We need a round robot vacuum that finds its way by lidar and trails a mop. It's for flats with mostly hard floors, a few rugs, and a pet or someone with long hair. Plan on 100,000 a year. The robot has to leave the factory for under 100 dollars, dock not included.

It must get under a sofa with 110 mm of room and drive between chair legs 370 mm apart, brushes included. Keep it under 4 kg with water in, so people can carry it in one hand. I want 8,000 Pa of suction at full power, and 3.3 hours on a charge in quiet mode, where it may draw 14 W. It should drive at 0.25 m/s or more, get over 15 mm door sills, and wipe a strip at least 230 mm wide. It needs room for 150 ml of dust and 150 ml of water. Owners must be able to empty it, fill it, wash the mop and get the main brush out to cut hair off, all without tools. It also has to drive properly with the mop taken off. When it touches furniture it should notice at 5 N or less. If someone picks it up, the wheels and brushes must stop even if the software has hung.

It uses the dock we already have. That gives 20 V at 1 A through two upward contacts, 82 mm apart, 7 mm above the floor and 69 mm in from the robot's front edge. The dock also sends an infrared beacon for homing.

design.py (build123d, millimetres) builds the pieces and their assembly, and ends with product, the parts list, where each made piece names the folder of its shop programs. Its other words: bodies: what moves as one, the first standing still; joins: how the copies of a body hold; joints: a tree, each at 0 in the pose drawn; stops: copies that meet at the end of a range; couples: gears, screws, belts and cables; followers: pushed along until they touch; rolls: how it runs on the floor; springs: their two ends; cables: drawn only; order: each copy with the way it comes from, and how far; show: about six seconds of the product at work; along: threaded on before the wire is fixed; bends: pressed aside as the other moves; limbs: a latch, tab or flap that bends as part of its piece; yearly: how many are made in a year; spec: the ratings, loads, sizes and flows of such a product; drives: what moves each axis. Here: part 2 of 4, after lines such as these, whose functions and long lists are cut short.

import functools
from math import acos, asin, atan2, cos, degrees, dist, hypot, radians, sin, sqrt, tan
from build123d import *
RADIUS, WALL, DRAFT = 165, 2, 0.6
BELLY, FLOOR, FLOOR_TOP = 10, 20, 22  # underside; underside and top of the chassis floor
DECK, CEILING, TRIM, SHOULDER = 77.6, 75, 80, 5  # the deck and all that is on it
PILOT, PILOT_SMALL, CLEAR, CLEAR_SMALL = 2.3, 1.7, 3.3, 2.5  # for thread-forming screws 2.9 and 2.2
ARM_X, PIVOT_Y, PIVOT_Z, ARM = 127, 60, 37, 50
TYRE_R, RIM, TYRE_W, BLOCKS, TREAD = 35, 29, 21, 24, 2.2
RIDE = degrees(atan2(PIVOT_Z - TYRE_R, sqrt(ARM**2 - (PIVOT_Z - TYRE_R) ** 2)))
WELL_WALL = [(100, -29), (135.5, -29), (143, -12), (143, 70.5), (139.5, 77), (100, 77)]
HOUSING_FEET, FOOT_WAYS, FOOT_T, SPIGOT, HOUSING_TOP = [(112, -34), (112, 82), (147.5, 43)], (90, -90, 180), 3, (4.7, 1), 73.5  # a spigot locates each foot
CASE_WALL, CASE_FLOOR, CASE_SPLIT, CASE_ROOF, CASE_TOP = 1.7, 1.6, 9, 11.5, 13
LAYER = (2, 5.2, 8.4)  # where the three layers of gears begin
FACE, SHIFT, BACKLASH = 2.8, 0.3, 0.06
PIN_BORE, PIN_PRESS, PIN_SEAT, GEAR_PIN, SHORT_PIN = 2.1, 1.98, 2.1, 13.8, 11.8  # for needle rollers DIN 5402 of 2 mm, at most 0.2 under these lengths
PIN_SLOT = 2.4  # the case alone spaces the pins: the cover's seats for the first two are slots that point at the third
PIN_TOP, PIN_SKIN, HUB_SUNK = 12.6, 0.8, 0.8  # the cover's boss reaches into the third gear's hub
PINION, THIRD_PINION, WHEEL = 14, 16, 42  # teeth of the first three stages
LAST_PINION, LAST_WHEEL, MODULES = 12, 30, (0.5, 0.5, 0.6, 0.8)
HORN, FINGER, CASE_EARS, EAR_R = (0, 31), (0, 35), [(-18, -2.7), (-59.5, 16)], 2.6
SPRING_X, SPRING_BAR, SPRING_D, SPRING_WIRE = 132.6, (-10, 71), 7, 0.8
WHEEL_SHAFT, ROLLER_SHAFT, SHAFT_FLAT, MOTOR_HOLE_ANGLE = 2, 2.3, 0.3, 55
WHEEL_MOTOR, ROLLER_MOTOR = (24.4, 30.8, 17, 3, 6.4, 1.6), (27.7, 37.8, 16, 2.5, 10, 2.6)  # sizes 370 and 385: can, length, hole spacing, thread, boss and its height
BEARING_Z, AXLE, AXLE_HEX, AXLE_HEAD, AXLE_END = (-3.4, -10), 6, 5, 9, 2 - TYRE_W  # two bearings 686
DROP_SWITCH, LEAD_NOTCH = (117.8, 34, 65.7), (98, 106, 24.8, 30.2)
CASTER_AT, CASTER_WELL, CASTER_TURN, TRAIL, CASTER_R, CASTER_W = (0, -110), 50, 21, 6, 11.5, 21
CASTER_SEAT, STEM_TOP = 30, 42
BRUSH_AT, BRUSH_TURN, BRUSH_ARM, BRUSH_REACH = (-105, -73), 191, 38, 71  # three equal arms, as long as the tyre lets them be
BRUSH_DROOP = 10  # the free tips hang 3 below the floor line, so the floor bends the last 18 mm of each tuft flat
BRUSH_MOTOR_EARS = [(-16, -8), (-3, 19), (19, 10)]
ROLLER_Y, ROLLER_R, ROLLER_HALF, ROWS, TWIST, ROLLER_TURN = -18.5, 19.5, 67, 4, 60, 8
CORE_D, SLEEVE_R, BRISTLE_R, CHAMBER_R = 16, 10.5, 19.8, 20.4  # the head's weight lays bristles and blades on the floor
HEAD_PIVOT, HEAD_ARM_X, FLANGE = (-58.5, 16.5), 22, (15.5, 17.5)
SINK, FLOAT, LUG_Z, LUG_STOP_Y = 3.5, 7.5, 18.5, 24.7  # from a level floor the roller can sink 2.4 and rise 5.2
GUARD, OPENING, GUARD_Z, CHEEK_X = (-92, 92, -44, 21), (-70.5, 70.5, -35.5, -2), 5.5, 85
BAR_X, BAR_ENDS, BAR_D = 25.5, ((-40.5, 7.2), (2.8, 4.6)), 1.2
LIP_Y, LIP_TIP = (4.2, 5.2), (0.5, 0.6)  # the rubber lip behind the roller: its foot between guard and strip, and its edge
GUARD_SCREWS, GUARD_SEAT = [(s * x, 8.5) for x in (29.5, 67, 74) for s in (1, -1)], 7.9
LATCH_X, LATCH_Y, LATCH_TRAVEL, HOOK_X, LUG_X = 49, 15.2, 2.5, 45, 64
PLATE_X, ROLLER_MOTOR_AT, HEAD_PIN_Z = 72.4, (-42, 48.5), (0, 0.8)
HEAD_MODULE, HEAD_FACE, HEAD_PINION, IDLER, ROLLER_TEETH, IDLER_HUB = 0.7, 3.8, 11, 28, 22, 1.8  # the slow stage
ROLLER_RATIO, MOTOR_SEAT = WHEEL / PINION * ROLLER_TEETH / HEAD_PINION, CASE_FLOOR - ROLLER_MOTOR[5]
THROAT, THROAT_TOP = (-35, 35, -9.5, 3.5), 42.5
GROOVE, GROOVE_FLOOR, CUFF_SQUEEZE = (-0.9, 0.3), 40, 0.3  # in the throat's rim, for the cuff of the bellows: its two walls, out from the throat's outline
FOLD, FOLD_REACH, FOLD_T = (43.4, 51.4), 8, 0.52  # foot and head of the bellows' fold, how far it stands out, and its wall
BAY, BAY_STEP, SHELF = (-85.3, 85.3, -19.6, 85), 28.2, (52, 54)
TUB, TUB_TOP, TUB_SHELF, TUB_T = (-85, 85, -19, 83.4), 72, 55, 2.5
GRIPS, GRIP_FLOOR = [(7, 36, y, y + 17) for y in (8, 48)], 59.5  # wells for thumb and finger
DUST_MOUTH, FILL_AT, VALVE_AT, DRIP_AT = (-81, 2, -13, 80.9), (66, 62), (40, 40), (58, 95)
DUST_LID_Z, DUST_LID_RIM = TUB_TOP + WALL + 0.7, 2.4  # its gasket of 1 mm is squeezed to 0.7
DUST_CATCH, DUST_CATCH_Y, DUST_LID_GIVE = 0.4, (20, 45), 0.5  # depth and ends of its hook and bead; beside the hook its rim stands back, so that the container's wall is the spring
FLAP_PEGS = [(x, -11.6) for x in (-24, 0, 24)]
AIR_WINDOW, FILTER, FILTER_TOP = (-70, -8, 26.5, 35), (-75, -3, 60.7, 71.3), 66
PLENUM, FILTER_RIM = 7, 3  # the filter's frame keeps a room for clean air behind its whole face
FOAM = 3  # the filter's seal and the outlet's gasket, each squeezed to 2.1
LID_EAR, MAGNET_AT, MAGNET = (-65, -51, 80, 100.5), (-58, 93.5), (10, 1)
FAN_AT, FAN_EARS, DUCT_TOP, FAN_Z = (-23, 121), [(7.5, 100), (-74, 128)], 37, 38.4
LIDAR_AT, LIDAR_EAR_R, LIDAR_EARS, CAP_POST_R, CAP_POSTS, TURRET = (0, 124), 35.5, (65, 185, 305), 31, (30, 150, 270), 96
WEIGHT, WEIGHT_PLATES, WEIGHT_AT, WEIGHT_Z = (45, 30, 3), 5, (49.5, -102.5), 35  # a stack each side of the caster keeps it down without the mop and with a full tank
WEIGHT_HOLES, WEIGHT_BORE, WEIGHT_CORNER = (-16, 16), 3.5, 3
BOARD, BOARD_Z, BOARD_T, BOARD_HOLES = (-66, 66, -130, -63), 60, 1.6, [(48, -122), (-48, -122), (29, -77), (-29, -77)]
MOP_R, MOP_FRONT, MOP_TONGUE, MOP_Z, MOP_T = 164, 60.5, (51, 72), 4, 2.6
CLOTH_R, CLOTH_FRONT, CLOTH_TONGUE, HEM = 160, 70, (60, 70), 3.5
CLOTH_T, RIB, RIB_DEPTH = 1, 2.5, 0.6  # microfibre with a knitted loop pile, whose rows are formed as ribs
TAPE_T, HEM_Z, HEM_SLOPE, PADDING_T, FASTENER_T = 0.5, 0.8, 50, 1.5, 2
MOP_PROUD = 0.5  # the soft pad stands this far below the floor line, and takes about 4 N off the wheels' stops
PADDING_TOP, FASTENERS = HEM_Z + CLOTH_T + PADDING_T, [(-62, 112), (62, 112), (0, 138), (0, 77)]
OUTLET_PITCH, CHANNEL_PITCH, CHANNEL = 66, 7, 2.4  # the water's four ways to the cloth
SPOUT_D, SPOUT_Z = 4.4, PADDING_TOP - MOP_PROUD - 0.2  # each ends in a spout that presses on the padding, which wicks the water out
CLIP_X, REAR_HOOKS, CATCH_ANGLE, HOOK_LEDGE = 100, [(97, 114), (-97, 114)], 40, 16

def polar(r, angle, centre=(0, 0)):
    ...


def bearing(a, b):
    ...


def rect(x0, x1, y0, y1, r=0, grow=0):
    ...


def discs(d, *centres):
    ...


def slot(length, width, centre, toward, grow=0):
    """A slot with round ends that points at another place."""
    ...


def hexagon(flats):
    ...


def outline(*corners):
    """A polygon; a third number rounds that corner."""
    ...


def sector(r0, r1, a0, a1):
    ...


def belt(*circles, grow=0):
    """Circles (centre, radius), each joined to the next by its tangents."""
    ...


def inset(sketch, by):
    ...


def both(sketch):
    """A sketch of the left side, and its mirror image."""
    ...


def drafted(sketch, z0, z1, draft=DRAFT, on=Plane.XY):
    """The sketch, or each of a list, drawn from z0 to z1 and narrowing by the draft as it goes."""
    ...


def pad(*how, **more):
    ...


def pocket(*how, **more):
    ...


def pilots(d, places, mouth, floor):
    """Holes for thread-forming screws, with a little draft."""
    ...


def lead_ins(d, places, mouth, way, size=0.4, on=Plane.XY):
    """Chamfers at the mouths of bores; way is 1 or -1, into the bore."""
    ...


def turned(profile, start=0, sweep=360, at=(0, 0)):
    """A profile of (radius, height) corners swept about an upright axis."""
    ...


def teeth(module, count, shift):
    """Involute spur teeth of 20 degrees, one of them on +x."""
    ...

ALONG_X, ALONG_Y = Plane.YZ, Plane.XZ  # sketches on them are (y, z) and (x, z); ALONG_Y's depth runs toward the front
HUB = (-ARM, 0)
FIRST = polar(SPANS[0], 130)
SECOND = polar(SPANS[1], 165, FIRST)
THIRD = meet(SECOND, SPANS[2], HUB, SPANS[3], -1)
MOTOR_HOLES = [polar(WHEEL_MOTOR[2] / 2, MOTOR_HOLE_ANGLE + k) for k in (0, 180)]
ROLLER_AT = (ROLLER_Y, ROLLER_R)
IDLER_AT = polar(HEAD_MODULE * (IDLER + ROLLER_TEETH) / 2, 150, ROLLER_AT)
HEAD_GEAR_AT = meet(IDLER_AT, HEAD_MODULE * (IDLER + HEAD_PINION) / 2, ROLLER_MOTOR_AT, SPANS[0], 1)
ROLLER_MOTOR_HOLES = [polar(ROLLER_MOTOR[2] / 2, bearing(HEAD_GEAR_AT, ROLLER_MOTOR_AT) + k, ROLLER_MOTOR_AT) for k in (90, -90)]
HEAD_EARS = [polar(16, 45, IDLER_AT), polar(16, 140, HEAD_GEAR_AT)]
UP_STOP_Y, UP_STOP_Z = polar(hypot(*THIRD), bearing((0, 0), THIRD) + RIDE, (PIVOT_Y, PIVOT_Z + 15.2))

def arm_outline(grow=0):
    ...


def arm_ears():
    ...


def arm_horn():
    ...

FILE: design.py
@functools.cache
def make_gear_case():
    """The inner half of the left arm: motor sleeve, bearing boss and spring horn.."""
    can = WHEEL_MOTOR[0]
    with BuildPart() as p:
        pad([arm_outline()] + arm_ears(), 0, CASE_SPLIT)
        pad([arm_horn(), belt((FINGER, 2.2), (HORN, 3)), discs(can + 3.8)], CASE_FLOOR, 0, 0)  # the finger presses the drop switch
        pad(discs(4.8, HORN), CASE_FLOOR, CASE_TOP - 3.8)
        pad(arm_outline(-0.85), CASE_SPLIT, CASE_SPLIT + 0.8, 5)  # a tongue all round locates the cover
        pocket(arm_outline(-CASE_WALL), CASE_SPLIT + 0.8, CASE_FLOOR)
        pocket(discs(PILOT_SMALL, *CASE_EARS, HORN), CASE_SPLIT + 1, CASE_FLOOR, 0)
        # Sleeve: holds the motor and is the inner pivot; a rib locates it
        pad(discs(can + 3.8), 0, -27.5, 0.8)
        pad(rect(-0.7, 0.7, can / 2 + 1, can / 2 + 3), 0, -24.7, 0.7)
        pad(discs(4.2, FIRST, THIRD), 0, PIN_TOP - GEAR_PIN - PIN_SKIN, 1)
        pocket(discs(can + 0.1), 0, -27.5, -0.8)
        pocket([discs(WHEEL_MOTOR[4] + 0.1), discs(3.2, *MOTOR_HOLES)], 0, CASE_FLOOR, 0)
        # Boss for two bearings 686
        pad(discs(17, HUB), 0, BEARING_Z[1], 1)
        pocket(discs(12.94, HUB), CASE_FLOOR, BEARING_Z[0], 0)
        pocket(discs(12.94, HUB), BEARING_Z[1], BEARING_Z[1] + 5, 0)
        pocket(discs(10.6, HUB), BEARING_Z[1], 0, 0)
        lead_ins(12.94, [HUB], CASE_FLOOR, -1)
        lead_ins(12.94, [HUB], BEARING_Z[1], 1)
        # The gear pins are pressed to the floors of their seats
        pad(discs(4.2, FIRST, THIRD), CASE_FLOOR, LAYER[0] - 0.1, 0)
        pad(discs(4.2, SECOND), CASE_FLOOR, LAYER[1] - 0.1, 1)
        pocket(discs(PIN_PRESS, FIRST, THIRD), PIN_TOP - GEAR_PIN, LAYER[0], 0)
        pocket(discs(PIN_PRESS, SECOND), PIN_TOP - SHORT_PIN, LAYER[1], 0)
        lead_ins(PIN_PRESS, [FIRST, THIRD], LAYER[0] - 0.1, -1, 0.3)
        lead_ins(PIN_PRESS, [SECOND], LAYER[1] - 0.1, -1, 0.3)
    return p.part


@functools.cache
def make_gear_cover():
    """The outer half of the left arm, with the outer pivot."""
    with BuildPart() as p:
        pad(arm_outline(), CASE_SPLIT, CASE_TOP, 1)
        pad(arm_ears(), CASE_SPLIT, CASE_SPLIT + 1.8, 0)
        pad(arm_horn(), CASE_TOP - 3.8, CASE_SPLIT + 1.8, 0)
        pocket(arm_outline(-CASE_WALL), CASE_SPLIT, CASE_ROOF, 1)
        pocket(arm_outline(-0.8), CASE_SPLIT, CASE_SPLIT + 0.9, 5)
        pocket(discs(CLEAR_SMALL, *CASE_EARS, HORN), CASE_SPLIT, CASE_TOP, 0)
        pad(discs(9), CASE_TOP, CASE_TOP + 0.7, 0)
        pad(discs(6), CASE_TOP + 0.7, CASE_TOP + 3.4, 0)
        pad(discs(5.4), CASE_ROOF, LAYER[1] + 0.1, 1)  # keeps the pinion on its shaft
        pocket(discs(3), LAYER[1] + 0.1, CASE_TOP + 2, 1)
        pocket(discs(16, HUB) - discs(14, HUB), CASE_TOP, CASE_TOP - 0.3, 0)
        for centre, mouth in ((FIRST, LAYER[2] - 0.1), (SECOND, LAYER[2] + FACE + 0.1), (THIRD, LAYER[2] + FACE + 0.1 - HUB_SUNK)):
            pad(discs(4.2, centre), CASE_ROOF, mouth, 1)
            pad(discs(4.2, centre), CASE_TOP, PIN_TOP + 0.15 + PIN_SKIN, 0)
            if centre == THIRD:
                pocket(discs(PIN_SEAT, centre), mouth, PIN_TOP + 0.15, 0)
                lead_ins(PIN_SEAT, [centre], mouth, 1, 0.3)
            else:
                pocket(slot(PIN_SLOT, PIN_SEAT, centre, THIRD), mouth, PIN_TOP + 0.15, 0)
                pocket(slot(PIN_SLOT, PIN_SEAT, centre, THIRD, grow=0.3), mouth, mouth + 0.4, 45)  # lead-in
    return p.part


def make_gear_case_right():
    return mirror(make_gear_case(), Plane.XY)


def make_gear_cover_right():
    return mirror(make_gear_cover(), Plane.XY)


def shaft_section(d):
    return discs(d) & rect(-d, d / 2 - SHAFT_FLAT, -d, d)


def pinion(shaft):
    with BuildPart() as p:
        pad(teeth(MODULES[0], PINION, SHIFT), 0, FACE + 0.2, 0)
        pocket(shaft_section(shaft - 0.06), 0, FACE + 0.2, 0)
    return p.part


@functools.cache
def make_motor_pinion():
    return pinion(WHEEL_SHAFT)


@functools.cache
def make_roller_pinion():
    return pinion(ROLLER_SHAFT)


def cluster(wheel_module, pinion_module, count, length, sunk=0):
    """A wheel of 42 teeth with a pinion on its face."""
    with BuildPart() as p:
        pad(teeth(wheel_module, WHEEL, -SHIFT), 0, FACE, 0)
        pad(teeth(pinion_module, count, SHIFT), FACE, length, 0)
        pocket(discs(wheel_module * (WHEEL - 3.1) - 3.2) - discs(5.4), 0, 1.1, 5)
        if sunk:
            pocket(discs(6), 0, sunk, 0)
        pocket(discs(PIN_BORE), 0, length, 0)
    return p.part


@functools.cache
def make_first_gear():
    return cluster(MODULES[0], MODULES[1], PINION, LAYER[2] - LAYER[0] - 0.2)


@functools.cache
def make_second_gear():
    return cluster(MODULES[1], MODULES[2], THIRD_PINION, LAYER[2] + FACE - LAYER[1])


@functools.cache
def make_third_gear():
    return cluster(MODULES[2], MODULES[3], LAST_PINION, LAYER[2] + FACE - LAYER[0], HUB_SUNK)


@functools.cache
def make_output_gear():
    top = LAYER[2] - 0.6
    with BuildPart() as p:
        pad(teeth(MODULES[3], LAST_WHEEL, -SHIFT), LAYER[0], top, 0)
        pad(discs(8.2), LAYER[0], CASE_FLOOR, 0)
        pocket(discs(18) - discs(14), top, LAYER[0] + 2, 1)
        pocket(hexagon(AXLE_HEAD + 0.06), top, top - 3.2, 0)
        pocket(discs(AXLE + 0.1), 0, top, 0)
    return p.part


@functools.cache
def make_wheel_axle():
    """Cold headed: a hexagon head in the gear, a hexagon end in the wheel."""
    seat = LAYER[2] - 3.8
    with BuildPart() as p:
        pad(hexagon(AXLE_HEAD) & discs(1.1 * AXLE_HEAD), seat, seat + 3, 0)
        pad(discs(AXLE), seat, BEARING_Z[1] - 1.4, 0)
        pad(discs(AXLE), BEARING_Z[1] - 1.4, BEARING_Z[1] - 2, 10)  # leads into the bearings
        pad(hexagon(AXLE_HEX), BEARING_Z[1] - 2, AXLE_END, 0)
        pocket(discs(3), AXLE_END, AXLE_END + 6.5, 0)
        pocket(discs(2.5), AXLE_END, AXLE_END + 8.5, 0)
    return p.part


@functools.cache
def make_wheel():
    inner, outer = -1 - TYRE_W, -1
    with BuildPart() as p:
        add(turned([(0, inner + 1), (9, inner + 1), (9.3, inner - 0.5), (10.7, inner - 0.5), (11, inner + 1), (RIM - 2.6, inner + 1), (RIM - 2, inner), (RIM + 1.2, inner), (RIM + 1.2, inner + 1.2), (RIM, inner + 1.2),
                    (RIM - 0.2, outer), (RIM - 1.7, outer), (RIM - 1.9, inner + 3), (5.2, inner + 3), (5.1, BEARING_Z[1] - 1), (4.1, BEARING_Z[1] - 0.9), (4.1, BEARING_Z[1] - 0.15), (0, BEARING_Z[1] - 0.15)]))
        pad([Rot(0, 0, a) * rect(4.5, RIM - 1, -0.6, 0.6) for a in range(30, 360, 60)], inner + 3, BEARING_Z[1] - 2)
        pad([Rot(0, 0, a) * rect(RIM - 1, RIM + 1, -0.9, 0.9) for a in range(0, 360, 60)], inner + 1.2, outer)  # keys for the tyre
        pocket(discs(AXLE + 0.2), BEARING_Z[1], BEARING_Z[1] - 2.2, 1)
        pocket(hexagon(AXLE_HEX + 0.22), BEARING_Z[1] - 2, inner + 3, 0.7)
        pocket(discs(3.2), inner, inner + 3, 0)
    return p.part


@functools.cache
def make_tyre():
    inner, outer, pitch = -1 - TYRE_W, -1, 360 / BLOCKS
    middle, base = (inner + outer) / 2, TYRE_R - TREAD
    blocks = lambda turn, share: [sector(base - 1, TYRE_R, (k + turn) * pitch, (k + turn + share) * pitch) for k in range(BLOCKS)]
    with BuildPart() as p:
        add(turned([(RIM + 1.3, inner), (base, inner), (base, middle - 1), (TYRE_R, middle - 1), (TYRE_R, middle + 1), (base, middle + 1), (base, outer), (RIM - 0.3, outer), (RIM - 0.2, inner + 1.2), (RIM + 1.3, inner + 1.2)]))
        pad(blocks(0, 0.6), middle - 1, inner, 0)
        pad(blocks(0.5, 0.6), middle + 1, outer, 0)
        pad(blocks(0.6, 0.4), middle - 1, middle - 2.6, 0)
        pad(blocks(0.1, 0.4), middle + 1, middle + 2.6, 0)
        add(make_wheel(), mode=Mode.SUBTRACT)
    return p.part


@functools.cache
def make_wheel_housing():
    """Left: roofs the wheel, closes the pivot bearings and anchors the spring.."""
    well, roof = outline(*WELL_WALL), HOUSING_TOP - WALL
    bar_y, bar_z = SPRING_BAR
    x, y, z = DROP_SWITCH
    with BuildPart() as p:
        pad(well, PIVOT_Z, HOUSING_TOP)
        # Three feet, each between two gussets
        top = PIVOT_Z + FOOT_T
        slope = drafted(outline((-2, top), (5.6, top), (5.6, top + 12), (4, top + 12), (-2, top + 0.6)), -6, 6, 0, ALONG_Y)[0]
        gussets = [rib & slope for rib in drafted([rect(-3, 6, w, w + 1.4) for w in (-4.7, 3.3)], top, top + 13)]
        for foot, a in zip(HOUSING_FEET, FOOT_WAYS):
            place = Pos(*foot) * Rot(0, 0, a)
            pad(place * rect(-4, 6, -4.9, 4.9, 1.5), PIVOT_Z, top, 0)
            add([place * rib for rib in gussets])
        pocket(inset(well, WALL), PIVOT_Z, roof)
        pocket(discs(CLEAR, *HOUSING_FEET), PIVOT_Z, top, 0)
        pocket(discs(SPIGOT[0] + 0.1, *HOUSING_FEET), PIVOT_Z, PIVOT_Z + SPIGOT[1] + 0.1, 15)
        pocket(discs(27.7, (PIVOT_Y, PIVOT_Z)), 99, 103, 0, ALONG_X)
        pocket(discs(6.3, (PIVOT_Y, PIVOT_Z)), 140, 144, 0, ALONG_X)
        # Channel of the spring, with the bar that its hook goes round; the deck closes it on its rim
        channel = (ARM_X - 0.5, 138.4, bar_y - 7, 65, 1.5)
        pad(rect(*channel, grow=1.2), HOUSING_TOP, CEILING - 0.1, 0)
        pocket(rect(*channel), CEILING, roof, 0)
        pad(rect(ARM_X - 1.5, 139.4, bar_y - 1.8, bar_y + 1.8), bar_z + 1.5, bar_z - 1.5, 0)
        # Three ribs that fit the arm's back bear the robot's weight
        arm = drafted(Pos(PIVOT_Y, PIVOT_Z) * Rot(0, 0, RIDE) * arm_outline(-0.03), 130, 145, 0, ALONG_X)[0]
        add([rib - arm for rib in drafted([rect(137.6, 141.4, UP_STOP_Y + k - 0.9, UP_STOP_Y + k + 0.9) for k in (-4, 0, 4)], roof + 0.5, UP_STOP_Z - 2)])
        pad(discs(1.92, (x - 3.25, y - 1.75), (x + 3.25, y - 1.75)), roof, z + 0.8, 0)  # pegs of the drop switch
        pocket(rect(*LEAD_NOTCH), HOUSING_TOP, z, 1)  # way out for the switch's lead
    return p.part


def make_wheel_housing_right():
    return mirror(make_wheel_housing(), Plane.YZ)


# Caster

@functools.cache
def make_caster_cup():
    half = CASTER_W / 2 + 0.6
    room = (-half, half, TRAIL - CASTER_R - 1.2, TRAIL + CASTER_R + 1.2)
    dome = turned([(0, 7.5), (22, 7.5, 14), (22.2, 26.5), (0, 26.5)])
    with BuildPart() as p:
        add(dome)
        add(turned([(0, 9.3), (20.2, 9.3, 12.2), (20.4, 26.5), (0, 26.5)]), mode=Mode.SUBTRACT)
        add(drafted(rect(*room[:3], 30, 5, grow=1.6), 7, 26.5, 1)[0] & dome)
        add(drafted(rect(-16.8, 16.8, TRAIL - 5.2, TRAIL + 5.2, 2), 7, 16.5, 1)[0] & dome)
        pocket(rect(-15.35, 15.35, TRAIL - 3.8, TRAIL + 3.8, 1), 7, 15, 1)
        pad(rect(-14.2, 14.2, TRAIL - 2.7, TRAIL + 2.7, 0.6), 15, 8.6, 1)
        pocket(rect(*room, 5), 7, 24.5, 1)
        pad(discs(8.4), 26.5, CASTER_SEAT - 0.1)
        pocket(discs(3.94), 24, CASTER_SEAT, 0)
        # At each end the axle snaps between two fingers
        pocket(discs(3.05, (TRAIL, CASTER_R)) + outline((TRAIL - 1.3, CASTER_R), (TRAIL + 1.3, CASTER_R), (TRAIL + 1.3, 10), (TRAIL + 1.9, 7), (TRAIL - 1.9, 7), (TRAIL - 1.3, 10)), -14.4, 14.4, 0, ALONG_X)
    return p.part


@functools.cache
def make_caster_roller():
    half = CASTER_W / 2
    barrel = lambda s: [(1.6, 0), (CASTER_R, 0), (CASTER_R - 0.1, s * 3.2), (CASTER_R - 0.4, s * 3.4), (CASTER_R - 1.1, s * 7, 12), (CASTER_R - 2.1, s * (half - 0.6)), (CASTER_R - 3.3, s * (half - 0.6)), (CASTER_R - 3.45, s * 0.9), (3.5, s * 0.9), (3.3, s * half), (1.74, s * half)]
    with BuildPart() as p:
        add([turned(barrel(s)) for s in (1, -1)])
    return p.part


@functools.cache
def make_caster_stem():
    """Cold headed, with a rolled groove for an E-clip DIN 6799 3.2.."""
    groove = STEM_TOP - 2.1
    with BuildPart() as p:
        add(turned([(0, 23.3), (3.3, 23.3), (3.5, 23.5), (3.5, 24.5), (2, 24.5), (2, groove), (1.6, groove), (1.6, groove + 0.65), (2, groove + 0.65), (2, STEM_TOP - 0.3), (1.7, STEM_TOP), (0, STEM_TOP)]))
    return p.part


# Side brush

ARM_PLANE = Plane(origin=(0, 0, 9.2), x_dir=(cos(radians(BRUSH_DROOP)), 0, -sin(radians(BRUSH_DROOP))), z_dir=(sin(radians(BRUSH_DROOP)), 0, cos(radians(BRUSH_DROOP))))


@functools.cache
def make_tuft():
    """A bundle of nylon bristles that fans out from its root."""
    with BuildPart() as p:
        pad(rect(BRUSH_ARM - 7, BRUSH_ARM + 2, -2, 2), -0.8, 0.8, 0)
        for k in range(-3, 4):
            root = Vector(BRUSH_ARM + 1, 0.52 * k, 0.2 * (-1) ** k)
            way = Vector(BRUSH_REACH, 1.5 * k, 0.3 * (-1) ** k) - root
            add(Solid.make_cone(0.36, 0.55, way.length, Plane(origin=root, z_dir=way)))
    return p.part


@functools.cache
def make_side_brush():
    arms = [Plane((Rot(0, 0, a) * ARM_PLANE.location)) for a in (0, 120, 240)]
    with BuildPart() as p:
        add(turned([(0, 4), (14.6, 4, 8.6), (14.8, 13.4), (0, 13.4)]))
        for plane in arms:
            pad(rect(9, BRUSH_ARM, -3.1, 3.1), -1.7, 1.7, 0, plane)
            pocket(rect(BRUSH_ARM - 7, BRUSH_ARM + 1, -2, 2), -0.8, 0.8, 0, plane)
        pad([Rot(0, 0, a) * rect(9, 15.2, -3, 3) for a in (0, 120, 240)], 13.4, 8.2)
        add(turned([(5, 6.4), (12.6, 6.4, 6), (12.9, 13.4), (4.8, 13.4)]), mode=Mode.SUBTRACT)
        pocket(discs(6.4), 4, 6.6, 2)
        pocket(discs(2.8), 6, 9, 0)
        pocket(rect(-2.55, 2.55, -2.55, 2.55), 13.4, 8.4, 0)
    return p.part


# Brush head

def head_gearbox(grow=0):
    body = belt((ROLLER_AT, 10.5), (IDLER_AT, 12.4), (HEAD_GEAR_AT, 12.9), grow=grow)
    lobes = [(h, 6.7) for h in ROLLER_MOTOR_HOLES]
    return body + belt(lobes[0], (HEAD_GEAR_AT, 12.9), lobes[1], lobes[0], grow=grow)

def head_ears():
    return [belt((e, EAR_R), (polar(5, bearing(e, g), e), 2.8)) for e, g in zip(HEAD_EARS, (IDLER_AT, HEAD_GEAR_AT))]


def chamber(r):
    y, z = ROLLER_AT
    return (discs(2 * r, ROLLER_AT) & rect(y - 30, y + 30, z, 50)) + outline((y - r, z), (y + r, z), (y + r + 0.1, 12), (y - r - 0.1, 12))


GEAR_PLANE = ALONG_X.offset(PLATE_X)
HEAD_SPLIT = LAYER[1] + HEAD_FACE + 0.1
HEAD_TOP = HEAD_SPLIT + 1.5


@functools.cache
def make_brush_housing():
    y, z = ROLLER_AT
    hy, hz = HEAD_PIVOT
    low, high = FLANGE
    with BuildPart() as p:
        add(drafted(chamber(CHAMBER_R + WALL), -76, PLATE_X + CASE_FLOOR, 0, ALONG_X)[0] & drafted(rect(-75.2, 90, -60, 30), 12, 50)[0])
        pad([rect(-89, PLATE_X, -48, GUARD[3])] + both(rect(HEAD_ARM_X - 4, HEAD_ARM_X + 4, hy, -47)), low, high, 0)
        # Two raised lugs catch the head when the floor falls away
        pad(both(rect(LUG_X - 4, LUG_X + 4, GUARD[3] - 2, GUARD[3])), high, LUG_Z, 0)
        pad(both(rect(LUG_X - 4, LUG_X + 4, GUARD[3] - 2, LUG_STOP_Y + 0.5)), LUG_Z, LUG_Z + WALL, 0)
        for s in (1, -1):
            pad(discs(4.4, HEAD_PIVOT), s * (HEAD_ARM_X - 4), s * (HEAD_ARM_X + 9), 0, ALONG_X)
        pad([rect(x - 0.7, x + 0.7, -50, -40) for x in (HEAD_ARM_X, -HEAD_ARM_X)], high, high + 2)
        pad(rect(*THROAT, 3, grow=1.55), high, THROAT_TOP)
        pocket(rect(*THROAT, 3, grow=GROOVE[1]) - rect(*THROAT, 3, grow=GROOVE[0]), THROAT_TOP, GROOVE_FLOOR)
        pad(rect(-87.2, -74, y - 8, y + 8), high, z + 7.9)
        # Gearbox on the left end
        pad(head_gearbox(), 0, HEAD_SPLIT, on=GEAR_PLANE)
        pad(head_ears(), 0, HEAD_SPLIT, on=GEAR_PLANE)
        pocket(head_gearbox(-1.5), HEAD_SPLIT, CASE_FLOOR, on=GEAR_PLANE)
        pocket(discs(PILOT_SMALL, *HEAD_EARS), HEAD_SPLIT, CASE_FLOOR, 0, GEAR_PLANE)
        pad(discs(4.2, HEAD_GEAR_AT), CASE_FLOOR, LAYER[0] - 0.1, 0, GEAR_PLANE)
        pad(discs(4.2, IDLER_AT), CASE_FLOOR, LAYER[1] - IDLER_HUB - 0.1, 1, GEAR_PLANE)
        pad(discs(18.8, ROLLER_AT), CASE_FLOOR, LAYER[1] - 0.1, 1, GEAR_PLANE)
        ry, rz = ROLLER_MOTOR_HOLES[1]
        pad(belt(*[(h, 6.5) for h in ROLLER_MOTOR_HOLES]) + rect(-48, ry + 6.5, high, rz), 0, MOTOR_SEAT, 0, GEAR_PLANE)  # seat of the motor
        pocket([discs(ROLLER_MOTOR[4] + 0.1, ROLLER_MOTOR_AT), discs(2.7, *ROLLER_MOTOR_HOLES), discs(10.4, ROLLER_AT)], MOTOR_SEAT, LAYER[1], 0, GEAR_PLANE)
        for centre, floor, mouth in zip((HEAD_GEAR_AT, IDLER_AT), HEAD_PIN_Z, (LAYER[0], LAYER[1] - IDLER_HUB)):
            pocket(discs(PIN_PRESS, centre), floor, mouth, 0, GEAR_PLANE)
            lead_ins(PIN_PRESS, [centre], mouth - 0.1, -1, 0.3, GEAR_PLANE)
        pocket(discs(13.94, ROLLER_AT), LAYER[1] - 4.1, LAYER[1], 0, GEAR_PLANE)
        lead_ins(13.94, [ROLLER_AT], LAYER[1] - 0.1, -1, on=GEAR_PLANE)
        # Roller chamber, throat, and the pocket of the bearing cap
        add(drafted(chamber(CHAMBER_R), -76, 76, 0, ALONG_X)[0] & drafted(rect(-73.2, PLATE_X, -60, 30), 12, 50)[0], mode=Mode.SUBTRACT)
        pocket(rect(*THROAT, 3, grow=-1.7), high, THROAT_TOP)
        pocket(rect(-85.4, -75.1, y - 6.2, y + 6.2), 12, z + 6.1)
        pocket(discs(7, ROLLER_AT) + outline((y - 3.5, z), (y + 3.5, z), (y + 3.7, 11), (y - 3.7, 11)), -76, -72, 0, ALONG_X)
        # Slots for the guard's hooks and latches
        pocket(both(rect(HOOK_X - 5.2, HOOK_X + 5.2, -44.2, -41.1)) + both(rect(LATCH_X + 0.2, LATCH_X + 6.2, LATCH_Y - 2.7, LATCH_Y + 2.7)), low, high, 0)
    return p.part


@functools.cache
def make_head_cover():
    with BuildPart() as p:
        pad([head_gearbox()] + head_ears(), HEAD_SPLIT, HEAD_TOP, 0)
        pad(discs(4.2, HEAD_GEAR_AT, IDLER_AT), HEAD_TOP, HEAD_TOP + 3.3, 1)
        pad(discs(5.4, ROLLER_MOTOR_AT), HEAD_SPLIT, LAYER[1] + 0.1, 1)  # keeps the pinion on its shaft
        pocket(discs(3, ROLLER_MOTOR_AT), LAYER[1] + 0.1, HEAD_SPLIT, 1)
        pocket([discs(CLEAR_SMALL, *HEAD_EARS), discs(4.2, ROLLER_AT)], HEAD_SPLIT, HEAD_TOP, 0)
        pocket(discs(PIN_SEAT, HEAD_GEAR_AT, IDLER_AT), HEAD_SPLIT, max(HEAD_PIN_Z) + SHORT_PIN + 0.3, 0)
        lead_ins(PIN_SEAT, [HEAD_GEAR_AT, IDLER_AT], HEAD_SPLIT, 1, 0.3)
    return p.part


@functools.cache
def make_head_gear():
    return cluster(MODULES[0], HEAD_MODULE, HEAD_PINION, LAYER[1] + HEAD_FACE - LAYER[0])


@functools.cache
def make_idler():
    with BuildPart() as p:
        pad(teeth(HEAD_MODULE, IDLER, -SHIFT), 0, HEAD_FACE, 0)
        pocket(discs(14) - discs(4.6), 0, 1.8, 5)
        pad(discs(4.6), 0, -IDLER_HUB, 1)
        pocket(discs(PIN_BORE), -IDLER_HUB, HEAD_FACE, 0)
    return p.part


@functools.cache
def make_roller_gear():
    with BuildPart() as p:
        pad(teeth(HEAD_MODULE, ROLLER_TEETH, SHIFT), LAYER[1], LAYER[1] + HEAD_FACE, 0)
        pad(discs(9.85), LAYER[1], -0.2, 0)
        pad(discs(4), LAYER[1] + HEAD_FACE, HEAD_TOP - 0.1, 0)
        pocket(rect(-2.6, 2.6, -2.6, 2.6), -0.2, LAYER[1] + 0.6)
    return p.part


@functools.cache
def make_roller_core():
    with BuildPart() as p:
        pad(discs(CORE_D) - discs(CORE_D - 3), -ROLLER_HALF, ROLLER_HALF, 0)
    return p.part


def vee(section):
    """A section twisted from the middle out to both ends."""
    half = Solid.extrude_linear_with_rotation(section.face(), (0, 0, 0), (0, 0, ROLLER_HALF), TWIST)
    return [half, half.mirror(Plane.XY)]


@functools.cache
def make_roller_sleeve():
    rows = [k * 360 / ROWS for k in range(ROWS)]
    with BuildSketch() as section:
        Circle(SLEEVE_R)
        add([Rot(0, 0, a + 180 / ROWS) * outline((SLEEVE_R - 1, -1), (ROLLER_R, -0.6), (ROLLER_R, 0.6), (SLEEVE_R - 1, 1)) for a in rows])
        add([Rot(0, 0, a) * rect(SLEEVE_R - 1.3, SLEEVE_R + 1, -1.4, 1.4) for a in rows], mode=Mode.SUBTRACT)
    with BuildPart() as p:
        add(vee(section.sketch))
        pocket(discs(CORE_D), -ROLLER_HALF, ROLLER_HALF, 0)
        for x in (BAR_X, -BAR_X):  # slits for the guard's bars
            pocket(discs(44) - discs(2 * SLEEVE_R + 3), x - 1.4, x + 1.4, 0)
    return p.part


@functools.cache
def make_bristle_strip():
    places = [s * x for x in [1.8 + 3.4 * k for k in range(7)] + [28.8 + 3.3 * k for k in range(12)] for s in (1, -1)]
    with BuildPart() as p:
        add(vee(rect(SLEEVE_R - 1.3, SLEEVE_R + 1.2, -1.5, 1.5)))
        for x in places:
            way = (*polar(1, TWIST * abs(x) / ROLLER_HALF), 0)
            add(Solid.make_cone(1, 1.55, BRISTLE_R - SLEEVE_R, Plane(origin=Vector(way) * SLEEVE_R + Vector(0, 0, x), z_dir=way)))
    return p.part


def roller_plug(nose):
    """The end of a roller: a spigot in the core, a flange against hair, and a nose."""
    add(turned([(0, 1.5), (9.5, 1.5), (9.5, 0), (6.48, 0), (6.38, -7.5), (6, -8), (4.9, -8), (4.78, -0.3), (0, -0.3)]))
    pad(discs(nose), 1.5, 4.6, 1)


@functools.cache
def make_drive_plug():
    with BuildPart() as p:
        roller_plug(8)
        pad(rect(-2.5, 2.5, -2.5, 2.5), 4.6, 9.6, 1)
        pocket(discs(2.4), -0.3, 7.6)
    return p.part


@functools.cache
def make_idle_plug():
    with BuildPart() as p:
        roller_plug(6.4)
        pad(discs(5), 4.6, 8, 1)
        pocket(discs(3.1), 8, 3.6, 0)
        pocket(discs(2.4), -0.3, 2.2, 1)
    return p.part


@functools.cache
def make_bearing_cap():
    with BuildPart() as p:
        pad(rect(-6, 6, -6, 6, 1.5), 0, 5)
        pocket(discs(6.94), 0, 3, 0)
        lead_ins(6.94, [(0, 0)], 0, 1, 0.3)
        pocket(discs(5.4), 3, 3.8, 0)  # blind, to keep hair out of the bearing
    return p.part


@functools.cache
def make_guard():
    top = BELLY + WALL
    y, z = ROLLER_AT
    with BuildPart() as p:
        pad(rect(*GUARD, 7), BELLY, top, 0)
        # The shoe that rides over the floor, hollow from above
        add(drafted(outline((-43, BELLY), (-36, 7.6), (-2, GUARD_Z), (LIP_Y[0] - 0.1, GUARD_Z), (LIP_Y[0], BELLY)), -90, 90, 0, ALONG_X)[0] & drafted(rect(-CHEEK_X, CHEEK_X, -50, 5), BELLY, 4, 2)[0])
        hollow = drafted(outline((-39, top), (-38.9, 10.4), (-35.6, 9.4), (1.3, 7.2), (1.4, top)), -90, 90, 0, ALONG_X)[0]
        add([hollow & s for s in drafted([rect(a, b, -50, 10) for a, b in ((-73.2, PLATE_X), (PLATE_X + 1.6, CHEEK_X - 1.7), (1.7 - CHEEK_X, -75))], top, 4, 1)], mode=Mode.SUBTRACT)
        pocket(rect(*OPENING, 1), top, 4, 0)
        pocket(discs(2 * ROLLER_R + 1.2, ROLLER_AT), OPENING[0], OPENING[1], 0, ALONG_X)
        pocket(belt((ROLLER_AT, 10.7), ((y - 1.6, z), 10.7)), PLATE_X - 0.5, PLATE_X + 2, 0, ALONG_X)
        pocket(rect(-80, -76.5, -34, -30.5, 0.8), 6, 8.4, 0)
        pocket(outline((-29, 4), (-29, 7.5), (-2, GUARD_Z + 0.3), (6, GUARD_Z + 0.3), (6, 4)), -78.5, -78, 0, ALONG_X)
        for s in (1, -1):  # grooves that run on from the bars
            pocket(outline((-45, 6), (-45, BELLY + 0.3), (-43, BELLY + 0.3), (-36, 7.9), (-35, 7.9), (-35, 6)), s * BAR_X - 0.4, s * BAR_X + 0.4, 0, ALONG_X)
        pocket(discs(BAR_D + 0.05, *[(s * BAR_X, end) for end, _ in BAR_ENDS for s in (1, -1)]), 4, top, 0)
        # Ribs under and behind the bearing cap
        pad(rect(-78.4, -77, y - 4, y + 4), 8, z - 6.1)
        pad(rect(-82, -80.4, y - 4, y + 4), 8, z + 1)
        # Front hooks, screw bosses, latch slots and spring troughs
        for s in (1, -1):
            pad(outline((-44, top), (-42.6, top), (-42.75, 19.4), (-45.3, 19.4), (-45.3, FLANGE[1] + 0.1), (-44.08, FLANGE[1] + 0.1)), s * (HOOK_X - 5), s * (HOOK_X + 5), 0, ALONG_X)
        pad([discs(4.6, *GUARD_SCREWS)] + both(rect(LATCH_X - 10.6, LATCH_X - 3, LATCH_Y - 3, LATCH_Y + 3) - rect(LATCH_X - 9, LATCH_X, LATCH_Y - 1.7, LATCH_Y + 1.7)), top, FLANGE[0] - 0.1)
        pilots(PILOT_SMALL, GUARD_SCREWS, BELLY, FLANGE[0])
        pocket(both(rect(LATCH_X - 2, LATCH_X + 6, LATCH_Y - 2.7, LATCH_Y + 2.7)), BELLY, top, 0)
    return p.part


LIP_SECTION = [(LIP_Y[0], BELLY), (LIP_Y[0] - 0.1, 4.9), (LIP_TIP[0], LIP_TIP[1] + 0.6), LIP_TIP, (LIP_TIP[0] + 0.6, LIP_TIP[1]), (LIP_Y[1], 4.5), (LIP_Y[1], BELLY)]


@functools.cache
def make_guard_lip():
    """Scoops up what the roller flicks back, and closes the mouth from behind."""
    with BuildPart() as p:
        pad(outline(*LIP_SECTION), *OPENING[:2], 0, ALONG_X)
    return p.part


@functools.cache
def make_guard_strip():
    front, back = LIP_Y[1], GUARD[3]
    with BuildPart() as p:
        add(drafted(outline((front, BELLY), (front + 0.1, GUARD_Z), (back - 0.1, GUARD_Z, 3), (back, BELLY)), -90, 90, 0, ALONG_X)[0] & drafted(rect(-CHEEK_X, CHEEK_X, 0, 30), BELLY, 4, 2)[0])
        pocket([rect(a, b, front + 1.6, back - 1.7) for a, b in ((-83.3, -78), (-26, 26), (78, 83.3))], BELLY, 7.3, 1)
        pocket(both(rect(LATCH_X - 14.5 - LATCH_TRAVEL, LATCH_X + 14.8, LATCH_Y - 4.2, LATCH_Y + 4.2)), BELLY, 7.3, 0)
        pocket(both(rect(LATCH_X - 10, LATCH_X + 10, LATCH_Y - 4.2, back + 1, 1)), GUARD_Z, 7.3, 0)
        pocket(both(rect(LATCH_X - 14, LATCH_X + 14, front + 1.4, LATCH_Y - 5.6)), BELLY, 7.3, 1)
        pocket([rect(a, b, 12.6, back - 1.7) for a, b in ((-80, -65.4), (-30.4, 30.4), (65.4, 80))], BELLY, 7.3, 1)
        pocket(discs(4.7, *GUARD_SCREWS), GUARD_Z, GUARD_SEAT, 2)
        pocket(discs(CLEAR_SMALL + 0.1, *GUARD_SCREWS), GUARD_SEAT, BELLY, 1)
        pocket([rect(x - 0.25, x + 0.25, 11.5 if abs(x) < 30 else 0, back + 1) for x in (-70.5, -25.5, 25.5, 70.5)], GUARD_Z, GUARD_Z + 0.3, 0)
    return p.part


@functools.cache
def make_latch():
    """Drawn on its side: x is its travel, y is the height."""
    with BuildPart() as p:
        for s in (1, -1):
            pad(rect(-14.5, 14.5, 7.5, 9.8), 0, s * 4)
            pad(rect(-2, 2, 5.2, 8, 0.6), 0, s * 3, 0)
            pad(outline((3, 9), (6, 9), (6, FLANGE[1] + 0.1), (8, FLANGE[1] + 0.1), (8, FLANGE[1] + 0.7), (5.8, 21), (3, 21)), 0, s * 2.5, 0)
        pad(discs(1.9, (13.6, 0)), 3, 1.2, 0, ALONG_X)
    return p.part


def bar_path():
    (y0, z0), (y1, z1) = BAR_ENDS
    with BuildLine() as path:
        FilletPolyline((0, y0, 11.6), (0, y0, z0), (0, y1, z1), (0, y1, 11.6), radius=1.4)
    return path.line


@functools.cache
def make_guard_bar():
    with BuildPart() as p:
        with BuildSketch(Plane.XY.offset(11.6)):
            with Locations((0, BAR_ENDS[0][0])):
                Circle(BAR_D / 2)
        sweep(path=bar_path())
    return p.part


@functools.cache
def make_bellows():
    """Its cuff is pressed into the throat's groove, its thin fold lets the head float, and its dished lip bends under the container.."""
    z, wall, rise, lean = SHELF[1], 0.9, 0.5, 82
    bore, cuff = GROOVE[0] - CUFF_SQUEEZE / 2, GROOVE[1] + CUFF_SQUEEZE / 2
    crest, slope = sum(FOLD) / 2, atan2(FOLD_REACH, (FOLD[1] - FOLD[0]) / 2)
    ring = lambda grow: rect(*THROAT, 3, grow=grow)
    fold = lambda grow: drafted(ring(grow), GROOVE_FLOOR + 0.6, z + wall, 0) + [half for end in FOLD for half in drafted(ring(grow), end, crest, -degrees(slope))]
    with BuildPart() as p:
        add(fold(bore + FOLD_T / cos(slope)))
        pad(ring(cuff), GROOVE_FLOOR + 0.6, FOLD[0], 0)
        pad(ring(cuff) - ring(bore), GROOVE_FLOOR + 0.6, GROOVE_FLOOR, 30)  # leads into the groove
        pad(ring(wall), FOLD[1], z + wall, 0)
        pad(ring(2), z, z + rise, -lean)
        pad(ring(2 + rise * tan(radians(lean))), z + rise, z + rise + wall, 0)
        pocket(ring(1.7), z + wall, z + wall + rise, -lean)
        add(fold(bore), mode=Mode.SUBTRACT)
    return p.part


# Container, air and water

@functools.cache
def make_container():
    x0, x1, y0, y1 = TUB
    step, floor, shelf = BAY_STEP + 0.7, FLOOR_TOP + WALL, TUB_SHELF + WALL
    fx0, fx1, fy0, _ = FILTER
    with BuildPart() as p:
        pad(rect(*TUB, 6), TUB_TOP, TUB_SHELF)
        pad(rect(x0, x1, step - 0.5, y1, 6), TUB_TOP, FLOOR_TOP)
        # Dust on the right and in front, water on the left
        left, right, front, back = x1 - TUB_T, x0 + TUB_T, y0 + TUB_T, y1 - TUB_T
        pocket([rect(right, 3.2, step + 2, back, 3.5), rect(4.8, left, step + 2, back, 3.5)], TUB_TOP, floor)
        pocket([outline((right, front, 3.5), (39.2, front, 2), (39.2, step + 0.2, 2), (3.2, step + 0.2), (3.2, 45), (right, 45)), rect(40.8, left, front, 45, 3.5)], TUB_TOP, shelf)
        pocket(rect(*THROAT, 3, grow=-1), shelf, TUB_SHELF, 0)
        pad(discs(3.2, *FLAP_PEGS), shelf, shelf + 2.6, 0)
        # Guides of the filter, and the air outlet behind it
        pad([rect(a, b, fy0 - 1.7, y1 - 1.2) - rect(fx0 - 0.1, fx1 + 0.1, fy0 - 0.1, y1) for a, b in ((fx0 - 1.7, fx0 + 3), (fx1 - 3, fx1 + 1.7))], floor, FILTER_TOP, 0.55)
        pocket(rect(*AIR_WINDOW, 1), -y1 - 1, -y1 + TUB_T + 1.2, 0, ALONG_Y)
        pocket(discs(8, VALVE_AT), floor, FLOOR_TOP, 0)
    return p.part


@functools.cache
def make_container_top():
    """Welded on. Its tube guides the valve's ball and spring."""
    top = TUB_TOP + WALL
    with BuildPart() as p:
        pad(rect(*TUB, 6), TUB_TOP, top, 0)
        pad([rect(*g, 3.5, grow=1.6) for g in GRIPS], TUB_TOP, GRIP_FLOOR - 1.6)
        pocket([rect(*g, 3.5) for g in GRIPS], top, GRIP_FLOOR)
        pad([rect(50, 76, TUB[2] + 2.7, TUB[2] + 4.1), rect(50, 76, TUB[3] - 4.1, TUB[3] - 2.7), rect(TUB[1] - 4.1, TUB[1] - 2.7, 0, 60)], TUB_TOP, TUB_TOP - 1.5, 0)
        pocket([rect(*DUST_MOUTH, 3), discs(16, FILL_AT)], top, TUB_TOP, 0)
        pad(discs(10.2, VALVE_AT), TUB_TOP, 28)
        pocket(discs(6.9, VALVE_AT), 28, TUB_TOP, 0.55)
    return p.part


@functools.cache
def make_dust_lid():
    low, top, foot = DUST_LID_Z, DUST_LID_Z + 1.6, TUB_TOP - 2
    x0, x1, front, _ = FILTER
    far, near = DUST_MOUTH[:2]
    rim = (far + DUST_LID_GIVE, *DUST_MOUTH[1:])
    hook = outline((far + 1, low), (far + 0.05, low), (far + 0.05, TUB_TOP - 0.05), (far - DUST_CATCH, TUB_TOP - 0.05), (far - DUST_CATCH, TUB_TOP - 0.6), (far + 0.5, foot), (far + 1, foot))
    bead = outline((near - 0.5, TUB_TOP + 0.55), (near + DUST_CATCH, TUB_TOP - 0.5), (near + DUST_CATCH, TUB_TOP - 0.8), (near - 0.3, foot), (near - 0.5, foot))
    with BuildPart() as p:
        pad(rect(*DUST_MOUTH, 3, grow=DUST_LID_RIM), low, top, 0)
        pad(rect(near, GRIPS[0][0] + 4, GRIPS[0][2] + 2, 44, 2), low + 0.4, top, 0)  # the tab overhangs a finger well
        pad(rect(*rim, 3, grow=-0.1) - rect(*rim, 3, grow=-1.5), low, foot, 1)
        pad([hook, bead], *(-y for y in DUST_CATCH_Y), 0, ALONG_Y)  # the hook goes under the opening's edge first; the bead under the tab is ramped both ways
        pad(rect(x0, x1, front + 3.6, front + 5), low, FILTER_TOP)  # holds the filter down
        pad(rect(x0 + 5, x1 - 5, front - 1.4, front + 0.8), low, FILTER_TOP - 3, 3)  # and back against its seal
    return p.part


@functools.cache
def make_fill_cap():
    top = TUB_TOP + WALL
    with BuildPart() as p:
        add(turned([(0, top + 1.6), (10.5, top + 1.6), (10.5, top), (8.3, top), (8.3, TUB_TOP), (8.8, TUB_TOP - 0.4), (7.6, TUB_TOP - 2.4), (6, TUB_TOP - 2.4), (6, top), (0, top)]))
        pad(rect(-4, 4, -17, -8, 2), top, top + 1.6, 0)
        pocket(discs(1.3), top, top + 1.6, 0)  # lets air in as the water goes out
    return p.part


@functools.cache
def make_valve_seal():
    z = FLOOR_TOP
    with BuildPart() as p:
        add(turned([(1.8, z - 0.2), (2.8, z - 1.4), (5.4, z - 1.4), (5.4, z), (4.2, z), (4.2, z + WALL), (5.4, z + WALL), (5, z + 3.4), (2.5, z + 3.4), (1.8, z + 2.6)]))
    return p.part


@functools.cache
def make_water_elbow():
    """Its spigot opens the container's valve; a second one, upside down, drips on the mop."""
    with BuildPart() as p:
        pad(belt(((-9, 0), 2.6), ((0, 0), 3), ((9, 0), 2.8)), -0.8, 0.8, 0)
        pad(discs(6), 0.8, 2.5, 0)
        pad(discs(4.4), -0.8, -2.2, 0)
        add(turned([(0, 2.5), (2, 2.5), (1.93, 9.8), (1.5, 11.6), (0, 11.6)]))
        pad(discs(3.6), 0, -5, 0, ALONG_Y)
        pad(discs(2.8), -5, -10, 0.55, ALONG_Y)
        pad(discs(3.1), -8, -10, 5, ALONG_Y)  # barb for the hose
        pocket(discs(1.9), 11.6, -1, 0)
        pocket(discs(1.3), -10, 0, 0, ALONG_Y)
        pocket(rect(-3, 3, -0.55, 0.55), 11.6, 10, 0)
        pocket([discs(CLEAR_SMALL, (9, 0)), discs(2.1, (-9, 0))], -1, 3, 0)
    return p.part


@functools.cache
def make_inlet_flap():
    with BuildPart() as p:
        pad(rect(-37, 37, -16.2, 5.5, 2), 0, 1, 0)
        pocket(discs(3, *FLAP_PEGS), 0, 1, 0)
    return p.part


@functools.cache
def make_outlet_gasket():
    x0, x1, z0, z1 = AIR_WINDOW
    with BuildPart() as p:
        pad(rect(x0, x1, z0 + 2, z1, 1, grow=6) - rect(*AIR_WINDOW, 1), 0, FOAM, 0)
    return p.part


def filter_rim():
    face = (*FILTER[:2], FLOOR_TOP + WALL, FILTER_TOP)
    return rect(*face, 0.5) - inset(rect(*face, FILTER_RIM + 1), FILTER_RIM)


@functools.cache
def make_filter_frame():
    with BuildPart() as p:
        pad(filter_rim(), 0, PLENUM)
    return p.part


@functools.cache
def make_filter_seal():
    """Between the filter's frame and the container's back wall: no air gets round the filter."""
    with BuildPart() as p:
        pad(filter_rim(), 0, FOAM, 0)
    return p.part


@functools.cache
def make_dust_lid_gasket():
    with BuildPart() as p:
        pad(rect(*DUST_MOUTH, 3, grow=DUST_LID_RIM) - rect(*DUST_MOUTH, 3), 0, 1, 0)
    return p.part


@functools.cache
def make_fan_gasket():
    with BuildPart() as p:
        pad(discs(44) - discs(32), 0, 2, 0)
    return p.part


@functools.cache
def make_duct():
    front = BAY[3] + 2.4
    plan = outline((-73, front), (-4, front), (1, 108, 12), (1, 143, 18), (-44, 143, 14), (-53, 122, 12), (-73, 104, 12))
    with BuildPart() as p:
        pad(plan, DUCT_TOP, FLOOR_TOP)
        pad([belt((e, 3.6), (polar(26, bearing(FAN_AT, e), FAN_AT), 6)) for e in FAN_EARS], DUCT_TOP - WALL, DUCT_TOP, 0)
        pocket(inset(plan, WALL) + rect(-71, -6, front - 2, front + 4), FLOOR_TOP, DUCT_TOP - WALL)
        pocket([discs(32, FAN_AT), discs(CLEAR, *FAN_EARS)], DUCT_TOP - WALL, DUCT_TOP, 0)
    return p.part


@functools.cache
def make_counterweight():
    length, width, height = WEIGHT
    with BuildPart() as p:
        pad(rect(-length / 2, length / 2, -width / 2, width / 2, WEIGHT_CORNER), 0, height, 0)
        pocket(discs(WEIGHT_BORE, *[(x, 0) for x in WEIGHT_HOLES]), 0, height, 0)
    return p.part


@functools.cache
def make_battery_pad():
    """Squeezed to 2, it takes up the sizes of the pack and its bay."""
    with BuildPart() as p:
        pad(rect(-10, 10, -7, 7, 1), 0, FOAM, 0)
    return p.part


# Mop

def mop_outline(r, front, tongue, corner):
    y, half = tongue
    with BuildSketch() as s:
        Circle(r)
        add(outline((-200, front), (-half - front + y, front), (-half, y), (half, y), (half + front - y, front), (200, front), (200, 200), (-200, 200)), mode=Mode.INTERSECT)
        fillet([v for v in s.vertices() if abs(v.X) > 120], corner)
        fillet([v for v in s.vertices() if abs(v.X) < 100], 6)
    return s.sketch


@functools.cache
def make_mop_plate():
    plan, top = mop_outline(MOP_R, MOP_FRONT, MOP_TONGUE, 17), MOP_Z + MOP_T
    catch = HOOK_LEDGE + 0.1
    hook = lambda x, width, *side: add(drafted(outline(*side), x - width, x + width, 0, ALONG_X)[0] & drafted(rect(x - width / 2, x + width / 2, 0, MOP_R), top, FLOOR)[0])
    with BuildPart() as p:
        pad(plan, MOP_Z, BELLY - 0.1, 2)
        pocket(inset(plan, MOP_T), BELLY, top, 2)
        # A channel that forks twice leads the water by ways of equal length to four holes
        feed, first, second = (DRIP_AT[1] - k * CHANNEL_PITCH for k in range(3))
        runs = [(0, DRIP_AT[0], feed, feed), (0, 0, first, feed), (-OUTLET_PITCH, OUTLET_PITCH, first, first)]
        runs += [run for x in (OUTLET_PITCH, -OUTLET_PITCH) for run in ((x, x, second, first), (x - OUTLET_PITCH / 2, x + OUTLET_PITCH / 2, second, second))]
        channel = lambda wall: discs(5.6 + 2 * wall, DRIP_AT) + [rect(*run, grow=CHANNEL / 2 + wall) for run in runs]
        pad(channel(1.2) - channel(0), top, BELLY - 1.2, 0)
        outlets = [(k * OUTLET_PITCH / 2, second) for k in (-3, -1, 1, 3)]
        pad(discs(SPOUT_D, *outlets), MOP_Z, SPOUT_Z, 15)
        pocket(discs(1.4, *outlets), SPOUT_Z, top, 0)
        pocket([rect(x - 25, x + 25, y - 10, y + 10, 2, grow=0.3) for x, y in FASTENERS], MOP_Z, PADDING_TOP + FASTENER_T - MOP_PROUD, 0)
        pad([rect(x - 0.6, x + 0.6, 102, sqrt(MOP_R**2 - x * x) - 1.5) for x in (-80, -30, 30, 80)], top, BELLY - 1.2, 0)
        # Two clips at the front edge
        pad(both(rect(CLIP_X - 14, CLIP_X + 14, MOP_FRONT, 68, 1)), MOP_Z, MOP_Z - 1.2, 0)
        pad(both(rect(CLIP_X - 9, CLIP_X + 9, 56.5, MOP_FRONT + 1, 1)), MOP_Z, top, 0)
        for s in (1, -1):
            hook(s * CLIP_X, 11, (58.55, top), (59.95, top), (59.55, catch), (59.5, catch + 2.8), (58.6, catch + 2.8), (57.85, catch + 0.5), (57.85, catch), (58.55, catch))
        # Two hooks behind, over windows
        for x, y in REAR_HOOKS:
            hook(x, 12, (y + 0.1, top), (y + 1.5, top), (y + 1.6, catch - 0.2), (y + 2.3, catch + 0.5), (y + 1.5, catch + 2.8), (y + 0.6, catch + 2.8))
            pocket(rect(x - 6.2, x + 6.2, y + 1.5, y + 4), MOP_Z, top, 0)
        # Finger catches at the rim
        pad([sector(MOP_R - 2.2, MOP_R - 0.3, a - 2.6, a + 2.6) for a in (CATCH_ANGLE, 180 - CATCH_ANGLE)], BELLY - 1, 12.2)
    return p.part


def cloth_outline():
    return mop_outline(CLOTH_R, CLOTH_FRONT, CLOTH_TONGUE, 13)


def under_ribs(side):
    """All that lies under the cloth's lower (-1) or upper (1) face, seen from its end."""
    r = (RIB**2 + 4 * RIB_DEPTH**2) / (16 * RIB_DEPTH)
    half, middle = degrees(asin(RIB / 4 / r)), (CLOTH_T + RIB_DEPTH) / 2
    edges = []
    for k in range(round((CLOTH_R - CLOTH_TONGUE[0]) / RIB * 2) + 8):
        s = (-1) ** k
        centre = (CLOTH_TONGUE[0] + (k - 4) * RIB / 2, middle - s * (r - RIB_DEPTH / 2))
        edges.append(Edge.make_three_point_arc(*(polar(r + s * side * CLOTH_T / 2, s * (90 + a), centre) for a in (half, 0, -half))))
    first, last = edges[0] @ 0, edges[-1] @ 1
    return Face(Wire(edges + Wire.make_polygon([last, (last.X, -10), (first.X, -10), first], close=False).edges()))


def cloth_hollow(top):
    ribbed = drafted(inset(cloth_outline(), HEM + 0.4), HEM_Z + CLOTH_T, 0.5, HEM_SLOPE)[0] - drafted(under_ribs(1), -CLOTH_R, CLOTH_R, 0, ALONG_X)[0]
    return ribbed + drafted(inset(cloth_outline(), TAPE_T + CLOTH_T), HEM_Z + CLOTH_T, top, 0)[0]


@functools.cache
def make_mop_cloth():
    """The seam presses its margin flat, and its raw edge is turned up inside the binding."""
    with BuildPart() as p:
        pad(inset(cloth_outline(), HEM), HEM_Z, -0.2, HEM_SLOPE)
        pocket(under_ribs(-1), -CLOTH_R, CLOTH_R, 0, ALONG_X)
        pad(inset(cloth_outline(), TAPE_T), HEM_Z, PADDING_TOP, 0)
        add(cloth_hollow(PADDING_TOP), mode=Mode.SUBTRACT)
    return p.part


@functools.cache
def make_mop_padding():
    """Spreads the water behind the cloth.."""
    with BuildPart() as p:
        pad(inset(cloth_outline(), TAPE_T + CLOTH_T + 0.1), PADDING_TOP - PADDING_T, PADDING_TOP, 0)
    return p.part


@functools.cache
def make_mop_binding():
    """Tape, folded round the edges of cloth and padding and sewn through."""
    with BuildPart() as p:
        pad(cloth_outline(), HEM_Z - TAPE_T, PADDING_TOP + TAPE_T, 0)
        fillet([e for f in p.faces().filter_by(Axis.Z) for e in f.edges()], 1)
        pocket(inset(cloth_outline(), TAPE_T), HEM_Z, PADDING_TOP, 0)
        pocket(inset(cloth_outline(), HEM), -1, PADDING_TOP + 1, 0)
    return p.part


@functools.cache
def make_main_board():
    with BuildPart() as p:
        pad(rect(*BOARD, 4), 0, BOARD_T, 0)
        pocket(discs(3.2, *BOARD_HOLES), 0, BOARD_T, 0)
    return p.part



@functools.cache
def make_screw(d, length, head, high, pointed=True):
    tip = 0.8 * d if pointed else 0.3
    with BuildPart() as p:
        add(turned([(0, -length), (0.1 * d if pointed else d / 2 - tip, -length), (d / 2, tip - length), (d / 2, 0), (head / 2, 0), (head / 2, high, 0.45 * high), (0, high)]))
        pocket([rect(-0.28 * head, 0.28 * head, -0.06 * head, 0.06 * head) + rect(-0.06 * head, 0.06 * head, -0.28 * head, 0.28 * head)], high, 0.45 * high, 0)
    return p.part


@functools.cache
def make_ring(outer, bore, length):
    with BuildPart() as p:
        pad(discs(outer) - discs(bore), 0, length, 0)
    return p.part


@functools.cache
def make_pin(d, length):
    with BuildPart() as p:
        pad(discs(d), 0, length, 0)
        chamfer(p.edges().filter_by(GeomType.CIRCLE), 0.1 * d)
    return p.part


@functools.cache
def make_block(x, y, z, r):
    with BuildPart() as p:
        pad(rect(-x / 2, x / 2, -y / 2, y / 2, r), 0, z, 0)
    return p.part


def make_e_clip():
    with BuildPart() as p:
        pad(discs(7) - discs(3.2) - outline((0, -1.3), (4, -1.7), (4, 1.7), (0, 1.3)), 0, 0.6, 0)
    return p.part


def make_ball():
    with BuildPart() as p:
        Sphere(3)
    return p.part


def make_magnet():
    with BuildPart() as p:
        pad(discs(MAGNET[0]), 0, MAGNET[1], 0)
        chamfer(p.edges().filter_by(GeomType.CIRCLE), 0.15)
    return p.part


def make_motor(can, length, spacing, thread, boss, high, shaft, encoder):
    with BuildPart() as p:
        pad(discs(can), 0, -length, 0)
        chamfer(p.edges().filter_by(GeomType.CIRCLE), 0.6)
        pad(discs(boss), 0, high, 0)
        pocket(discs(thread, (spacing / 2, 0), (-spacing / 2, 0)), 0, -4, 0)
        if encoder:  # Hall board, its socket, and the cap over the magnet disc
            pad(discs(can - 1), -length, -length - 2.4, 0)
            pad(discs(13), -length, -length - 6.4, 0)
            pad(rect(6.8, 11, -5, 5), -length, -length - 6.4, 0)
        else:  # rear bearing, and the socket of its lead
            pad([discs(9), rect(-11.6, -7, -3, 3)], -length, -length - 3, 0)
        pocket(discs(shaft + 0.06), high, -length + 2, 0)
    return p.part


@functools.cache
def make_motor_shaft(d):
    with BuildPart() as p:
        pad(discs(d), -26, LAYER[0] - 0.1, 0)
        pad(shaft_section(d), LAYER[0] - 0.1, LAYER[1] - 0.2, 0)
    return p.part

def make_brush_motor():
    """Offset gearbox with the motor standing on it; the output is at the origin."""
    with BuildPart() as p:
        pad(belt(((0, 0), 12), ((8, -4), 13)), FLOOR_TOP, 33, 0)
        pad([belt((e, 3.6), ((0, 0), 6)) for e in BRUSH_MOTOR_EARS], 31, 33, 0)
        pad(discs(24.4, (8, -4)), 33, 52, 0)
        pad(rect(4, 12, -7, -1), 52, 55, 0)
        pad(discs(8.8), FLOOR_TOP, 17, 0)
        pocket(discs(6.06), 17, 30, 0)
        pocket(discs(CLEAR, *BRUSH_MOTOR_EARS), 31, 33, 0)
    return p.part


def make_brush_shaft():
    with BuildPart() as p:
        pad(discs(6), 13.5, 29.9, 0)
        pad(rect(-2.5, 2.5, -2.5, 2.5), 8.4, 13.5, 0)
        pocket(discs(2.5), 8.4, 15, 0)
    return p.part


def make_fan():
    fx, fy = FAN_AT
    with BuildPart() as p:
        pad(discs(64, FAN_AT) + rect(-11, 11, fy, 161.4), FAN_Z, 52, 0)
        pad([belt((e, 3.6), (polar(26, bearing(FAN_AT, e), FAN_AT), 6)) for e in FAN_EARS], FAN_Z, FAN_Z + 1.6, 0)
        pad(discs(7, *FAN_EARS), FAN_Z, DUCT_TOP, 0)
        pad(discs(34, FAN_AT), 52, 58, 0)
        pad(rect(fx - 20, fx - 8, fy - 4, fy + 4), 55, 60, 0)
        pocket(discs(61, FAN_AT) + rect(-9.5, 9.5, fy + 1.5, 162), FAN_Z + 1.4, 50.6, 0)
        pocket([discs(30, FAN_AT), discs(CLEAR, *FAN_EARS)], DUCT_TOP, FAN_Z + 1.6, 0)
        pocket(discs(3.06, FAN_AT), 50, 57, 0)
    return p.part


def make_impeller():
    with BuildPart() as p:
        pad(discs(58), 49, 50.2, 0)
        pad([Rot(0, 0, a) * Pos(13, 0) * Rot(0, 0, 55) * rect(0, 19, -0.5, 0.5) for a in range(0, 360, 40)], 49, FAN_Z + 2, 0)
        add(turned([(0, 43), (3, 43), (9, 49), (0, 49)]))
        pad(discs(3), 50, 56.9, 0)
    return p.part


def make_lidar():
    ears = [polar(LIDAR_EAR_R, a) for a in LIDAR_EARS]
    with BuildPart() as p:
        pad(belt(((0, 0), 30), ((42, 0), 13)), 62, 69, 0)
        pad([belt((e, 3), ((0, 0), 10)) for e in ears], 67, 69, 0)
        pad(discs(24, (42, 0)), 62, 48, 0)
        pad(discs(10, (42, 0)), 69, 72, 0)
        pad(rect(16, 26, -24, -16), 62, 58, 0)
        pocket(discs(CLEAR_SMALL, *ears), 67, 69, 0)
        pocket(discs(30.06), 69, 64, 0)
    return p.part


def make_lidar_head():
    with BuildPart() as p:
        pad(discs(30), 64.05, 70, 0)
        pad(discs(53), 70, 92, 0)
        chamfer(p.edges().group_by(Axis.Z)[-1], 2)
        pocket(discs(7, (-11, 85.5), (11, 85.5)), 27, 21, 0, ALONG_Y)
    return p.part
